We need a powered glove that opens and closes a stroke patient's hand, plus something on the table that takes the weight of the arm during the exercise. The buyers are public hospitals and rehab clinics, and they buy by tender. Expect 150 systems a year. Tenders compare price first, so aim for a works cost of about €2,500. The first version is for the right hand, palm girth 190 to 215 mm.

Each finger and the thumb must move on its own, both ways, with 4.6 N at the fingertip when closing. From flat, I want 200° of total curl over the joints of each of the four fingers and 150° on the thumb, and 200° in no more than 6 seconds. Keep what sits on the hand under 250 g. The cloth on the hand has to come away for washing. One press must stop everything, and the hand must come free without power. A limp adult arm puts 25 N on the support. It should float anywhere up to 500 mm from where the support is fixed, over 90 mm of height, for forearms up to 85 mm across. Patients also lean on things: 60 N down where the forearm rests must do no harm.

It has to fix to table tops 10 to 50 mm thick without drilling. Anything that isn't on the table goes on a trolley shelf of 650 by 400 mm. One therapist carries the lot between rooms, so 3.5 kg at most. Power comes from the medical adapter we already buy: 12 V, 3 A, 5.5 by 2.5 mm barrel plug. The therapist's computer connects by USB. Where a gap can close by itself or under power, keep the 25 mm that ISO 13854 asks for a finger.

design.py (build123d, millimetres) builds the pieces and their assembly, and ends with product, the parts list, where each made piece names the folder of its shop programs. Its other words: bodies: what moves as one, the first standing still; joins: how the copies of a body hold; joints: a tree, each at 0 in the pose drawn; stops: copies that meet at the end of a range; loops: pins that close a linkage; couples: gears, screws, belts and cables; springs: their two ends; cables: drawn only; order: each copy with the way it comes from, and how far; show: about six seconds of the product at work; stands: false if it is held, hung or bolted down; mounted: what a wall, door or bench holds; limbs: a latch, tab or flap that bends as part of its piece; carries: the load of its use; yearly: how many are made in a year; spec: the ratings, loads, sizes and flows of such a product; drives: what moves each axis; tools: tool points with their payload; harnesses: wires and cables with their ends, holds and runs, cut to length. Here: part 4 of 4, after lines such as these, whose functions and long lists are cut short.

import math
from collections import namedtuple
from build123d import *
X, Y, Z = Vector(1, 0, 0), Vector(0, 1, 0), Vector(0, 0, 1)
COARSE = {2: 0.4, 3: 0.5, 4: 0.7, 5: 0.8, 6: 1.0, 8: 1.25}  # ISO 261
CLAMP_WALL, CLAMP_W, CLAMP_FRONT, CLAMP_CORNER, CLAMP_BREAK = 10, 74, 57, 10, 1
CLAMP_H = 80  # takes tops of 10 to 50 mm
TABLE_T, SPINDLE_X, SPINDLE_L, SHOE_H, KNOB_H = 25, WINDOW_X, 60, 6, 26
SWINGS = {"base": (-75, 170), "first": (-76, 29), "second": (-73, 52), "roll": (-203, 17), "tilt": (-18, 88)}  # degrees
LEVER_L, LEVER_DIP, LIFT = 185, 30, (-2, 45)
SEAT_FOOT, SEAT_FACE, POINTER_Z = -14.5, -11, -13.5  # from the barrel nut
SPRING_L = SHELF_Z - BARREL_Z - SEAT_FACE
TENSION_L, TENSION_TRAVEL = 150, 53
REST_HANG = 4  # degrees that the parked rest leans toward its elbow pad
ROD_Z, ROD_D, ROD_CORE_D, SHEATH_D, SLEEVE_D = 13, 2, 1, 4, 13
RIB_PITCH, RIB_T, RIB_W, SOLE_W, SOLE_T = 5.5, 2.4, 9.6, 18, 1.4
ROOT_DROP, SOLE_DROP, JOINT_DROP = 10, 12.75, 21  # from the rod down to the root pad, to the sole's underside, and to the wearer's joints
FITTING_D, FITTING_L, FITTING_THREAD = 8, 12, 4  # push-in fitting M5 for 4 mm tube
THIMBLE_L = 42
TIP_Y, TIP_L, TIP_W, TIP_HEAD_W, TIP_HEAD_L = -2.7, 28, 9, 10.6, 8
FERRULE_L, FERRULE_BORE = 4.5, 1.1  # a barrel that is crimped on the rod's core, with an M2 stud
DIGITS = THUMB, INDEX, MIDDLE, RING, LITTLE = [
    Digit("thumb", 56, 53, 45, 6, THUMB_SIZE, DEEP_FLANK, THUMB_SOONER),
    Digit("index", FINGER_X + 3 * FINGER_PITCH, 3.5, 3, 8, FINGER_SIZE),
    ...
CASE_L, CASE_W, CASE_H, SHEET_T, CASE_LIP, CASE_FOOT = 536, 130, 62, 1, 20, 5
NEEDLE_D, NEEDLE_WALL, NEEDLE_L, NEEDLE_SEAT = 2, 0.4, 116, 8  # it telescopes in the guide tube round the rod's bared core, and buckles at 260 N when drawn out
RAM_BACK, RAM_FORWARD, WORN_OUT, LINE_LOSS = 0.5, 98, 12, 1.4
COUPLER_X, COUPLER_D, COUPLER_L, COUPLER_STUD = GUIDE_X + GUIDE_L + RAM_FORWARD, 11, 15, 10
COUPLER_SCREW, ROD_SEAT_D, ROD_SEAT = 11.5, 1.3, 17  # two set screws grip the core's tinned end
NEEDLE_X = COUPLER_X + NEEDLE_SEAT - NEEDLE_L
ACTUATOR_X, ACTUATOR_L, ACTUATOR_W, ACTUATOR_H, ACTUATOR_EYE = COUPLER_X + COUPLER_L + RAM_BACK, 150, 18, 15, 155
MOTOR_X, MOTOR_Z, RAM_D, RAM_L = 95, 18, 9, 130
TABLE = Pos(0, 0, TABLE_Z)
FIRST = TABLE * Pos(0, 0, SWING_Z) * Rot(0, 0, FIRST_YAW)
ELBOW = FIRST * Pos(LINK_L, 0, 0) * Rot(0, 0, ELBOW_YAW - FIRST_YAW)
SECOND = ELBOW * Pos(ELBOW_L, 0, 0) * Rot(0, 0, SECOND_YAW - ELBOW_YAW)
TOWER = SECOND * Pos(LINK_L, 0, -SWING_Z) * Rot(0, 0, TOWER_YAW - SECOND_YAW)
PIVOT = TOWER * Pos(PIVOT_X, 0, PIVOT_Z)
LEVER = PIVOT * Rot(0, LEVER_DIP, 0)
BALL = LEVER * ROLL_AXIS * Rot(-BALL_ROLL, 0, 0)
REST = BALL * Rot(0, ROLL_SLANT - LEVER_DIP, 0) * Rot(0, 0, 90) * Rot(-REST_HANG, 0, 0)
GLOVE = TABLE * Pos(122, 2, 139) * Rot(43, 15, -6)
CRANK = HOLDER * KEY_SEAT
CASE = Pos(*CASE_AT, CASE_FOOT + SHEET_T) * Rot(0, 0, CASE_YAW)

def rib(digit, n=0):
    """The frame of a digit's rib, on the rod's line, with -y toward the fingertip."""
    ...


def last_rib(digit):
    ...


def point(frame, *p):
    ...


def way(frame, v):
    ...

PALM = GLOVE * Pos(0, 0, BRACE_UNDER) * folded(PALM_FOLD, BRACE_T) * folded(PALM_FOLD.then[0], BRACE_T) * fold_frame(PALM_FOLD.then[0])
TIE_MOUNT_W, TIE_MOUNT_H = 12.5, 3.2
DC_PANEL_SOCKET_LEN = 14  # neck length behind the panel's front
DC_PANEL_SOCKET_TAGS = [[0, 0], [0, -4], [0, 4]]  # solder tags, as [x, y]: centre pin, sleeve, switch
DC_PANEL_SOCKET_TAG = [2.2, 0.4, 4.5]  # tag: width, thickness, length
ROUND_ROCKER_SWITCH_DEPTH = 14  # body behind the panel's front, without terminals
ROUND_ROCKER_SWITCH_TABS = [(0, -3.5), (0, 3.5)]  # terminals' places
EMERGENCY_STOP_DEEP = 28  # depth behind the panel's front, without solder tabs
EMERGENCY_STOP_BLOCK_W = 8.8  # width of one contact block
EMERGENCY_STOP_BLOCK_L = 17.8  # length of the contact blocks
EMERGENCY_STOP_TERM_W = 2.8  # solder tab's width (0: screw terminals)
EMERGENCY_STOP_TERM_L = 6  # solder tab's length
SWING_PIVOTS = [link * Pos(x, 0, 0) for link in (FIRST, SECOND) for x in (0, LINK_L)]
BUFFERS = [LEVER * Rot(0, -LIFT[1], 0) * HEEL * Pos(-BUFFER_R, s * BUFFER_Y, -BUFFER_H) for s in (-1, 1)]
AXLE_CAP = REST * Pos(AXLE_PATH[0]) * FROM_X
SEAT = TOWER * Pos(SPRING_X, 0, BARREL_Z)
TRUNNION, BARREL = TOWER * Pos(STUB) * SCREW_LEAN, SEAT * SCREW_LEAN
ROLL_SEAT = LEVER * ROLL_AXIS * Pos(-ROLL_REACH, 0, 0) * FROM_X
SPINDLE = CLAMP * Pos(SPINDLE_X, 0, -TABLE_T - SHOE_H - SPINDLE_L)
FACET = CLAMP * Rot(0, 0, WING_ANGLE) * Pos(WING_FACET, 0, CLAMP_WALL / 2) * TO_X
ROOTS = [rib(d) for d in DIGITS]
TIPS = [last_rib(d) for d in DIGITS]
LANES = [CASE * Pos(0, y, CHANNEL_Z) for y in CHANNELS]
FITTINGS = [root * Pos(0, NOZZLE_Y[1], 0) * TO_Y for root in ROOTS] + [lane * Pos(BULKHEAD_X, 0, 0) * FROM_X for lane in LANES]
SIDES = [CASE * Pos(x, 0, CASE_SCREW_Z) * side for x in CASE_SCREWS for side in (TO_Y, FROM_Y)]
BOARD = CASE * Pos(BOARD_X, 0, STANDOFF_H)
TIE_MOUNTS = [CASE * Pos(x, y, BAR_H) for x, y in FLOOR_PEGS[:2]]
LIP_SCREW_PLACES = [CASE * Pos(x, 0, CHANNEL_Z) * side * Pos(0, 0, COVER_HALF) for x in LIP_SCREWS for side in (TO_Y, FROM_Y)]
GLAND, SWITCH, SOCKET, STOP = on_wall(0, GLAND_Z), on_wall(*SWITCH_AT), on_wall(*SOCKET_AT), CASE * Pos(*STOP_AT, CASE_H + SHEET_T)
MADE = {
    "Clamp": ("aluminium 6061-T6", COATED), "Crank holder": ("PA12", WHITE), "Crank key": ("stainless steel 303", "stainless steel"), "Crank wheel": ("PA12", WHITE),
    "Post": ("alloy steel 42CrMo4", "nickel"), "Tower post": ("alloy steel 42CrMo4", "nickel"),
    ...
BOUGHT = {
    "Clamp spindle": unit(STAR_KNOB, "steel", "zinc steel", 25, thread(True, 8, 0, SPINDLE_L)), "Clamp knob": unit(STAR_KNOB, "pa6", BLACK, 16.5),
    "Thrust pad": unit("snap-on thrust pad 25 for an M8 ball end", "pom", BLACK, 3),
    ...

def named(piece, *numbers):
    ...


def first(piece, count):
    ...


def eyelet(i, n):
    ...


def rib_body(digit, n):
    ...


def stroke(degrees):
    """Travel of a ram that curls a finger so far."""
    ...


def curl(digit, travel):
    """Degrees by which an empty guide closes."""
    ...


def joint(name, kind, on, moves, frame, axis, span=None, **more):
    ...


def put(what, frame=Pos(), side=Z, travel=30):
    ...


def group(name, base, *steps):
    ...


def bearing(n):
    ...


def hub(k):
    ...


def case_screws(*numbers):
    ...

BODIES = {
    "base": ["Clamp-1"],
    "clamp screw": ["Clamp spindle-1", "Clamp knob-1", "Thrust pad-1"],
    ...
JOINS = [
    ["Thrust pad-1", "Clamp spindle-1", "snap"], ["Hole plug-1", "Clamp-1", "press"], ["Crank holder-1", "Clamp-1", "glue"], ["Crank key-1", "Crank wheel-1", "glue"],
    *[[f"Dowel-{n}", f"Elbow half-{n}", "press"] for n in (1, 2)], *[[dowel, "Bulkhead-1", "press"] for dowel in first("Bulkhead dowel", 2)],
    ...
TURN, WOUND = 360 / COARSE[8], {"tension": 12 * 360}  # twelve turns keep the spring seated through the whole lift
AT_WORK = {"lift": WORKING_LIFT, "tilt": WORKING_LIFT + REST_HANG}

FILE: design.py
JOINTS = [
    joint("base swing", "hinge", "base", "first link", FIRST, Z, SWINGS["base"], after=AT_WORK),  # both ways until the link meets the stowed crank
    joint("first elbow", "hinge", "first link", "elbow", ELBOW, Z, SWINGS["first"], after=AT_WORK),
    joint("second elbow", "hinge", "elbow", "second link", SECOND, Z, SWINGS["second"], after=AT_WORK),
    joint("swivel", "hinge", "second link", "tower", SWING_PIVOTS[3], Z, after=AT_WORK),  # nothing stops it, but the hose allows about half a turn each way
    joint("lift", "hinge", "tower", "lever", PIVOT, -Y, LIFT, after=WOUND, holds_by="load"),  # a balance: it floats on its spring, and about 5 N at the rest take it to either stop
    joint("trunnion", "hinge", "lever", "trunnion", TRUNNION, Y),
    joint("tension", "hinge", "trunnion", "tension screw", TRUNNION, -Z, (0, 360 * TENSION_TRAVEL / COARSE[6])),
    joint("nut travel", "slide", "trunnion", "barrel nut", BARREL, Z, (0, TENSION_TRAVEL)),
    joint("seat travel", "slide", "tower", "spring seat", SEAT, Z),
    joint("roll", "hinge", "lever", "ball", BALL, X, SWINGS["roll"], after={**WOUND, "lift": LIFT[1]}, holds_by=["Ball-1", "Roll block-1"]),  # both ways until the rest meets the parked glove
    joint("tilt", "hinge", "ball", "rest", REST, X, SWINGS["tilt"], holds_by="load"),  # a swing that follows the forearm, until it meets the parked glove
    joint("clamp", "screw", "base", "clamp screw", SPINDLE, Z, (TURN * (TABLE_T + SHOE_H + 2 * CLAMP_WALL - CLAMP_H), TURN * (TABLE_T + SHOE_H + SPINDLE_L + CLAMP_WALL - CLAMP_H)), pitch=COARSE[8]),
    joint("crank out", "slide", "base", "crank", CRANK, Z, (0, 15), loose=True),
    joint("stop", "slide", "base", "stop button", STOP, -Z, (0, 4)),
    joint("power", "hinge", "base", "rocker", SWITCH, -X, (0, 20)),
]
COUPLES = [{"follows": "nut travel", "drive": "tension", "ratio": COARSE[6] / 360, "between": ["Barrel nut-1", "Tension screw-1"]}]
STOPS = [{"joint": "lift", "at": end, "between": ["Lever left-1", stop]} for end, stop in zip(LIFT, ("Tower-1", "Lift buffer-1"))]
GUIDES = ["Thumb guide-1", "Finger guide-1", "Middle guide-1", "Finger guide-2", "Little guide-1"]
TIP_COPIES, TUBES = ["Thumb tip-1", *first("Tip", 4)], ["Long guide tube-1", *first("Guide tube", 3), "Little guide tube-1"]
KNUCKLE_DROP, KNUCKLE_SHARE, MIDDLE_SHARE = 18, 0.36, 0.4
LIMBS, DIGIT_STEPS, LANE_STEPS = [], [], []
for i, (digit, sole, tip, stop) in enumerate(zip(DIGITS, GUIDES, TIP_COPIES, TUBES)):
    k, root, eyelets = i + 1, ROOTS[i], [eyelet(i, n) for n in range(digit.ribs)]
    knuckle, end = f"{digit.name} knuckle", [tip, f"Insert M2-{k}", f"Ferrule-{k}"]
    BODIES["lever"].append(eyelets[0])
    BODIES[rib_body(digit, 1)] = [sole, *eyelets[1:], *end]
    BODIES[f"{digit.name} ram"] = [f"{piece}-{k}" for piece in ("Actuator ram", "Coupler", "Needle")] + named("Set screw", k, k + 5)
    span = (-RAM_BACK, RAM_FORWARD - digit.sooner)
    JOINTS += [joint(digit.name, "slide", "base", f"{digit.name} ram", LANES[i] * Pos(ACTUATOR_X, 0, 0), -X, span),
               joint(knuckle, "hinge", "lever", rib_body(digit, 1), rib(digit, 0.5) * Pos(0, 0, -KNUCKLE_DROP), X, [curl(digit, x) * KNUCKLE_SHARE for x in span], flexes=sole)]
    LIMBS.append({"name": f"{digit.name} thimble", "of": sole, "box": [[-SOLE_W, -2 * THIMBLE_L, -2 * JOINT_DROP], [SOLE_W, RIB_PITCH / 2, RIB_W]],
                  "at": point(TIPS[i], 0, RIB_PITCH / 2, SOLE_T / 2 - SOLE_DROP), "axis": way(root, X), "range": [curl(digit, x) * MIDDLE_SHARE for x in span], "with": [eyelets[-1], *end]})
    COUPLES.append({"follows": knuckle, "drive": digit.name, "ratio": curl(digit, 1) * KNUCKLE_SHARE, "cable": True})
    STOPS += [{"joint": digit.name, "at": x, "between": [f"Coupler-{k}", copy]} for x, copy in zip(span, (f"Actuator-{k}", stop))]
    # The tab's mushroom hooks snap into the pile. A digit is set anywhere on it to suit the finger, and peels off at once to free the hand or to wash the brace.
    JOINS += [[f"Root tab-{k}", "Knuckle patch-1" if i else "Back patch-1", "snap"], [f"Root plate-{k}", f"Root tab-{k}", "glue"], [f"Root pin-{k}", f"Root clip-{k}", "press"],
              *[[copy, sole, "snap"] for copy in eyelets], [sole, tip, "overmould"], [f"Insert M2-{k}", tip, "press"], [stop, "Bulkhead-1", "glue"], [f"Needle-{k}", f"Coupler-{k}", "glue"]]
    DIGIT_STEPS += [
        put(f"Root tab-{k}", root), put(f"Root plate-{k}", root),
        group(f"{digit.name} sleeve", tip, put(f"Insert M2-{k}", root, Y, 9), put(sole, root, -Z),
              *[{"put": [copy], "path": [way(root, Y * RIB_PITCH / 2), way(root, Z * RIB_W)]} for copy in eyelets[::-1]], put(f"Ferrule-{k}", root, Y, 60)),
        put(f"@{digit.name} sleeve", root, travel=40), put(f"Root clip-{k}", root), put(named("Root screw", 2 * k - 1, 2 * k), root), put(f"Root block-{k}", root),
        put(f"Root pin-{k}", root, Y, 16), put([f"Fitting-{k}", f"Fitting collar-{k}"], root, Y, 6)]
    LANE_STEPS += [put(f"Coupler-{k}", CASE, -X, 10), {"put": [f"Needle-{k}"], "path": [way(CASE, X * (-NEEDLE_SEAT - 1))]}, put(f"Set screw-{k + 5}", side=-Z, travel=6), put(f"Set screw-{k}", travel=6)]

ORDER = [
    {"put": ["Clamp-1"]}, put("Post-1"), put("Post screw-1", side=-Z, travel=100), put(["Clamp spindle-1", "Clamp knob-1"], side=-Z, travel=50), put("Thrust pad-1", travel=6),
    put("Hose clip-1", FACET), put("Wing screw-1", FACET),
    put(["Crank holder-1", "Hole plug-1"]),
    *[step for k, name in enumerate(("first link", "second link")) for step in [
        group(name, f"Link half-{2 * k + 2}", *hub(2 * k + 1), *hub(2 * k + 2), put(named("Bumper ring", 2 * k + 1, 2 * k + 2)), put(f"Link half-{2 * k + 1}"),
              put(f"Link screw-{2 * k + 1}"), put(f"Link screw-{2 * k + 2}", side=-Z))]],
    put("Glide washer-1"), put("@first link"), put("Keep washer-1"), put("End screw-1"),
    group("elbow bottom", "Elbow half-2", put("Dowel-2"), put(first("Elbow pin", 2)), put(named("Glide washer", 3, 5))), put("@elbow bottom", side=-Z, travel=40),
    put("@second link", travel=40), put(named("Glide washer", 2, 4)),
    group("elbow top", "Elbow half-1", put("Dowel-1", side=-Z)), put("@elbow top"), put("Elbow screw-1"), put("Elbow screw-2", side=-Z),
    group("tower", "Tower-1", put("Tower post-1", side=-Z), put("Glide washer-6", side=-Z), put(first("Lift buffer", 2), BUFFERS[0], travel=50)), put("@tower"),
    put("Keep washer-2", side=-Z, travel=15), put("End screw-2", side=-Z, travel=15),
    group("lever", "Lever left-1", put(first("Insert M3", 4), LEVER, Y),
          group("trunnion", "Trunnion-1", put(["Thrust race-1", "Thrust bearing-1"], LEVER, Y), put("Tension screw-1", TRUNNION, travel=180), put("Keeper pin-1", LEVER, Y)), put("@trunnion", LEVER, Y),
          put("Roll block-1", LEVER, Y), put("Lever right-1", LEVER, Y), put(first("Lever screw", 4), LEVER, Y), bearing(2), put("Lever spacer-1", LEVER, Y), bearing(1),
          group("roll screw", "Ball screw-1", put("Ball washer-1", ROLL_SEAT, -Z)),
          group("ball", "Ball-1", put("Tilt bush-1", REST, -X, 35)), put("@ball", BALL, X), {"put": ["@roll screw"], "path": [way(ROLL_SEAT, Z * 24), way(ROLL_SEAT, X * -20)]}),
    put("@lever", TRUNNION, travel=180), put("Lift pin-1", LEVER, -Y, 55), put("End screw-3", LEVER, Y),
    put("Balance spring-1", side=-Z, travel=130), group("seat", "Spring seat-1", put("Barrel nut-1", TOWER, Y)), put("@seat", side=-Z, travel=80), put("Tension nut-1", BARREL, -Z),
    group("rest", "Cradle-1", put("Axle-1", REST, Z, 35), put("Hanger screw-1", REST, -Y), put("Elbow rail-1", REST, -Z), put(first("Rail screw", 2), REST),
          group("pad", "Elbow pad-1", put("Insert M4-1", REST)), put("@pad", REST), put("Pad screw-1", REST, -Z),
          put(["Cup liner-1", "Cushion-1"], REST), {"put": ["Cup strap-1"], "in_place": "wound"}),
    put("@rest", REST, X, 35), put("Drag ring-1", AXLE_CAP), put("Axle cap-1", AXLE_CAP), put("Axle screw-1", AXLE_CAP),
    group("crank", "Crank wheel-1", put("Crank key-1", CRANK, -Z), put("Bumper ring-5", CRANK, -Z), put("Bumper ring-6", CRANK), put("Knob screw-1", CRANK, -Z), put("Crank knob-1", CRANK)),
    put("@crank", CRANK, travel=12),
    group("glove", "Brace-1", *[put(f"{piece}-1", GLOVE) for piece in ("Knuckle patch", "Back patch", "Cuff patch", "Wing patch", "Size tab", "Wrist strap", "Strap ring")],
          {"put": ["Ring tab-1"], "in_place": "threaded"}, put("Thumb pad-1", GLOVE, -Z), put("Palm strap-1", PALM), put("Pull eye-1", PALM), *DIGIT_STEPS),
    put("@glove", GLOVE, travel=100), {"put": ["Lever loop-1"], "in_place": "tied"},
    group("drive unit", "Tray-1", *[put(f"Clinch nut-{n + 1}", side, -Z, 5) for n, side in enumerate(SIDES)], put(first("Foot", 4), side=-Z),
          put(["Gland-1", "Gland seal-1", "Gland dome-1"], GLAND), put("Gland nut-1", GLAND, -Z),
          put(["Power socket-1", "Socket contacts-1"], SOCKET), put("Socket nut-1", SOCKET, -Z), put(["Switch-1", "Switch rocker-1"], SWITCH),
          group("actuators", "Rear mount-1", *[put([f"Actuator-{k}", f"Actuator ram-{k}"]) for k in range(1, 6)], put("Eye pin-1", CASE, -Y, CASE_W),
                group("front mount", "Front mount-1", put(named("Insert M3", 5, 6), side=-Z)), put("@front mount", CASE, -X, 40), *LANE_STEPS,
                group("bulkhead", "Bulkhead-1", put(first("Bulkhead dowel", 2), side=-Z), put(TUBES, CASE, X), put(first("Tie mount", 2)),
                      *[put([f"Fitting-{k}", f"Fitting collar-{k}"], CASE, -X) for k in range(6, 11)]), put("@bulkhead", CASE, -X)),
          put("@actuators", travel=70), *case_screws(1, 2, 3, 4, 5, 6), *[put(f"Lip screw-{n + 1}", place, travel=10) for n, place in enumerate(LIP_SCREW_PLACES)],
          put(first("Standoff", 4), travel=70), *case_screws(7, 8, 9, 10), put("Board-1", travel=50), *case_screws(11, 12, 13, 14),
          group("cover", "Cover-1", put(["Stop body-1", "Stop head-1"]), put("Stop nut-1", side=-Z), put("Stop contacts-1", side=-Z)), put("@cover", travel=70), *case_screws(*range(15, 21))),
    put("@drive unit"),
]

# The sleeve, from the gland round the elbow and behind the tower to its mouth over the cuff.
MOUTH = GLOVE * Pos(-63, 118, 18) * Rot(0, -43, -5)
HOSE_RUN = [("base", -87, -134, -73), ("base", -75, -58, -40), ("base", -112, -6, -14), ("first link", -146, 36, 0), ("elbow", -172, 92, 11), ("second link", -175, 168, 32),
            ("second link", -156, 211, 58), ("tower", -122, 236, 92), ("tower", -82, 239, 127), ("tower", -22, 203, 174), ("lever", 43, 107, 227)]
HOSE = [*[("base", point(GLAND, 0, 0, z)) for z in (-10, 30)], *[(body, point(TABLE, *at)) for body, *at in HOSE_RUN], ("lever", point(MOUTH))]
OUTWARD = way(CASE, -X)
HOSE_WAYS = [OUTWARD, OUTWARD, *[(b[1] - a[1]).normalized() for a, b in zip(HOSE[1:], HOSE[3:])], way(MOUTH, X)]
# Each sheath's arch over the hand: a point on it, and its direction there.
ARCHES = [((-20, 112, 27), (0.84, -0.54, -0.08)), ((-2, 82, 25), (0.65, -0.75, -0.15)), ((-13, 82, 25), (0.56, -0.8, -0.18)), ((-24, 81, 25), (0.48, -0.86, -0.18)), ((-39, 84, 25), (0.22, -0.96, -0.18))]
IN_SLEEVE = (198, 126, 270, 54, 342)  # degrees round the sleeve, so that no two sheaths cross at either end


def sheath(i):
    """A rod's Bowden sheath: from the bulkhead's fitting through the sleeve, beside its four fellows, to the fitting on a digit."""
    side, run = way(CASE, Y), []
    for (body, at), along in zip(HOSE, HOSE_WAYS):
        side = (side - along * side.dot(along)).normalized() * 3.5
        run.append([body, at + side.rotate(Axis((0, 0, 0), -along), IN_SLEEVE[i]), along])
    return [*[["base", point(FITTINGS[i + 5], 0, 0, z), OUTWARD] for z in (2, FITTING_L + 3)], *run,
            ["lever", point(GLOVE, *ARCHES[i][0]), way(GLOVE, ARCHES[i][1])], *[["lever", point(FITTINGS[i], 0, 0, z), way(ROOTS[i], -Y)] for z in (FITTING_L + 3, 2)]]


def bared_core(i):
    """A rod's driven end, which runs through its needle into the coupler."""
    return [[f"{DIGITS[i].name} ram", point(LANES[i], x, 0, 0), OUTWARD] for x in (COUPLER_X + ROD_SEAT - 2, NEEDLE_X)]


def rod(i):
    """From the needle to the ferrule in the tip. With the upper set screw loosened, it draws out at the fingertip."""
    digit = DIGITS[i]
    return [bared_core(i)[-1], *sheath(i), *[[rib_body(digit, n), point(rib(digit, n)), way(ROOTS[i], -Y)] for n in range(digit.ribs - 1)],
            [rib_body(digit, digit.ribs - 1), point(TIPS[i], 0, TIP_Y + FERRULE_L, 0), way(ROOTS[i], -Y)]]


def terminals(copy, by, frame, *pins):
    places = [point(frame, *pin) for pin in pins]
    return {"on": copy, "by": by, "at": (places[0] + places[1]) / 2, "out": way(frame, -Z), "pins": {"1": places[0], "2": places[1]}}


def header(ref, **more):
    return {"board": "Board-1", "ref": ref, **more}


def tie(k):
    return {"tie": f"Tie mount-{k}", "at": point(TIE_MOUNTS[k - 1], 0, 0, TIE_MOUNT_H + 2), "along": way(CASE, X)}


def actuator_lead(i):
    k, colours = i + 1, ("orange", "violet", "red", "black", "yellow")
    nets = zip(("GND", f"POS{k}", f"M{k}A", f"M{k}B", "+5V"), colours, (0.01, 0.01, 0.24, 0.24, 0.01))
    return {"name": f"Actuator lead {k}", "after": "Case screw-14",
            "ends": {"motor": {"on": f"Actuator-{k}", "by": "lead", "at": point(LANES[i], ACTUATOR_X + MOTOR_X, 0, MOTOR_Z), "out": OUTWARD, "row": way(CASE, Y), "pitch": 1.1},
                     "ctl": header(f"J{k + 2}", keyed="each lead lies in line with its header, and both are numbered")},
            "runs": [{"via": ["motor", 138, point(LANES[i], ACTUATOR_X - 8, 0, 36), "ctl"], "cover": "bonded"}],
            "wires": [[net, f"motor.{n}", f"ctl.{n}", f"AWG26 {colour}", amps] for n, (net, colour, amps) in enumerate(nets, 1)]}


STOP_TABS = [(EMERGENCY_STOP_BLOCK_W / 2, s * (EMERGENCY_STOP_BLOCK_L / 2 - 0.8 * EMERGENCY_STOP_TERM_W), -EMERGENCY_STOP_DEEP - EMERGENCY_STOP_TERM_L) for s in (-1, 1)]
HARNESSES = [
    {"name": "Supply", "after": "Case screw-14",
     "ends": {"socket": terminals("Socket contacts-1", "solder", SOCKET, *[(*tag, -DC_PANEL_SOCKET_LEN - DC_PANEL_SOCKET_TAG[2]) for tag in DC_PANEL_SOCKET_TAGS[:2]]),
              "switch": terminals("Switch-1", "spade 4.8", SWITCH, *[(*tab, -ROUND_ROCKER_SWITCH_DEPTH - 2) for tab in ROUND_ROCKER_SWITCH_TABS]),
              "ctl": header("J1")},
     "holds": {"fork": {"at": point(CASE, 68, -16, 48), "along": way(CASE, X)}, "tie": tie(1)},
     "runs": [["socket", 55, "fork"], ["switch", 55, "fork"], {"via": ["fork", 95, "tie", 145, point(BOARD, -48, 2, 30), "ctl"], "cover": "twisted"}],
     "wires": [["+12V adapter", "socket.1", "switch.1", "AWG20 red", 1.3], ["VIN", "switch.2", "ctl.1", "AWG20 red", 1.3], ["GND", "socket.2", "ctl.2", "AWG20 black", 1.3]]},
    {"name": "Stop", "after": "Case screw-14",
     "ends": {"button": terminals("Stop contacts-1", "solder", STOP, *STOP_TABS), "ctl": header("J2")},
     "holds": {"tie": tie(2)},
     "runs": [{"via": ["button", 90, point(CASE, 104, 26, 20), "tie", 150, point(BOARD, -48, 34, 30), "ctl"], "cover": "twisted"}],
     "wires": [["+12V", "ctl.1", "button.1", "AWG20 orange", 1.2], ["VM", "button.2", "ctl.2", "AWG20 orange", 1.2]]},
    *[actuator_lead(i) for i in range(5)],
]


def hand(*degrees):
    """Each ram's place, and the bend that its rod gives the thimble there."""
    return {name: value for digit, d in zip(DIGITS, degrees) for name, value in ((digit.name, stroke(d)), (f"{digit.name} thimble", curl(digit, stroke(d)) * MIDDLE_SHARE))}


product = {
    "name": "Hand rehabilitation glove with drive unit and table arm support",
    "yearly": 150,
    "pieces": {**{name: {"folder": name.lower().replace(" ", "_"), "material": material, "finish": finish} for name, (material, finish) in MADE.items()}, **BOUGHT},
    "bodies": BODIES,
    "joins": JOINS,
    "joints": JOINTS,
    "limbs": LIMBS,
    "stops": STOPS,
    "loops": [{"between": ["barrel nut", "spring seat"], "at": point(BARREL), "axis": way(BARREL, Y)}],
    "couples": COUPLES,
    "springs": [{"copy": "Balance spring-1", "from": ["spring seat", point(SEAT, 0, 0, SEAT_FACE)], "to": ["tower", point(SEAT, 0, 0, SEAT_FACE + SPRING_L)]}],
    # 4.6 N at a fingertip ask 16 N of the rod, and the sole up to 9 more; the sheath's bends take a third, so the actuator gives 38 N. The peak is the bridge's current limit.
    "drives": [{"joint": digit.name, "by": [f"Actuator-{i + 1}", f"Actuator ram-{i + 1}"], "rated": 38, "peak": 55, "speed": 15, "brake": False} for i, digit in enumerate(DIGITS)],
    "tools": [{"on": tip, "at": point(last_rib(d), 0, d.size.d / 2 + d.size.short - THIMBLE_L, -JOINT_DROP), "payload_kg": 0.47} for tip, d in zip(TIP_COPIES, DIGITS)],  # 4.6 N at each fingertip
    # +12V: 12 V 3 A from an outside, current-limited medical adapter, through the barrel socket and the rocker switch (harness Supply) to J1 and the 2 A fuse F1.
    # VM: 12 V, 1.2 A with all five motors at their limit; from +12V through J2 and the stop button's closed contact (harness Stop), which so cuts the drives.
    # +5V: 0.1 A from the regulator U7, for the controller U6 and the five potentiometers.
    # Actuators 1 to 5: motor on the bridges U1 to U5 (good for 3.6 A, set to 0.24), potentiometer on an analogue input of U6; each by its own lead to J3 to J7.
    # A broken potentiometer lead reads 5 V, beyond the ram's stops, and the controller switches that bridge off.
    # The therapist's computer plugs into the USB socket J8.
    "cables": [{"d": SLEEVE_D, "finish": "black rubber", "through": [[body, at, along] for (body, at), along in zip(HOSE, HOSE_WAYS)]},
               *[{"d": SHEATH_D, "finish": "#dcdce4 plastic", "through": sheath(i)} for i in range(5)],
               *[{"d": d, "finish": "steel", "through": run(i)} for d, run in ((ROD_D, rod), (ROD_CORE_D, bared_core)) for i in range(5)]],
    "harnesses": HARNESSES,
    "order": ORDER,
    "show": [{"move": {**WOUND, "lift": 25, "tilt": 25 + REST_HANG, "swivel": 8}, "seconds": 1.2},
             {"move": hand(120, 220, 220, 220, 175), "seconds": 2}, {"move": {"base swing": 10, "first elbow": -8, "second elbow": -8, **hand(0, 0, 0, 0, 0)}, "seconds": 2},
             {"move": hand(140, 160, 0, 0, 0), "seconds": 1.5}, {"move": hand(0, 0, 120, 150, 175), "seconds": 1.5}, {"move": hand(0, 0, 0, 0, 0), "seconds": 1},
             {"move": dict.fromkeys(("tension", "lift", "tilt", "swivel", "base swing", "first elbow", "second elbow"), 0), "seconds": 1.2}],
    "carries": [{"on": ["Cradle-1"], "newtons": 18}, {"on": ["Elbow pad-1"], "newtons": 7}],  # an adult's limp arm, 25 N
    "stands": False,
    "mounted": ["Clamp-1"],
    "spec": {"grams": 3300, "volts": 12, "watts": 16},
}
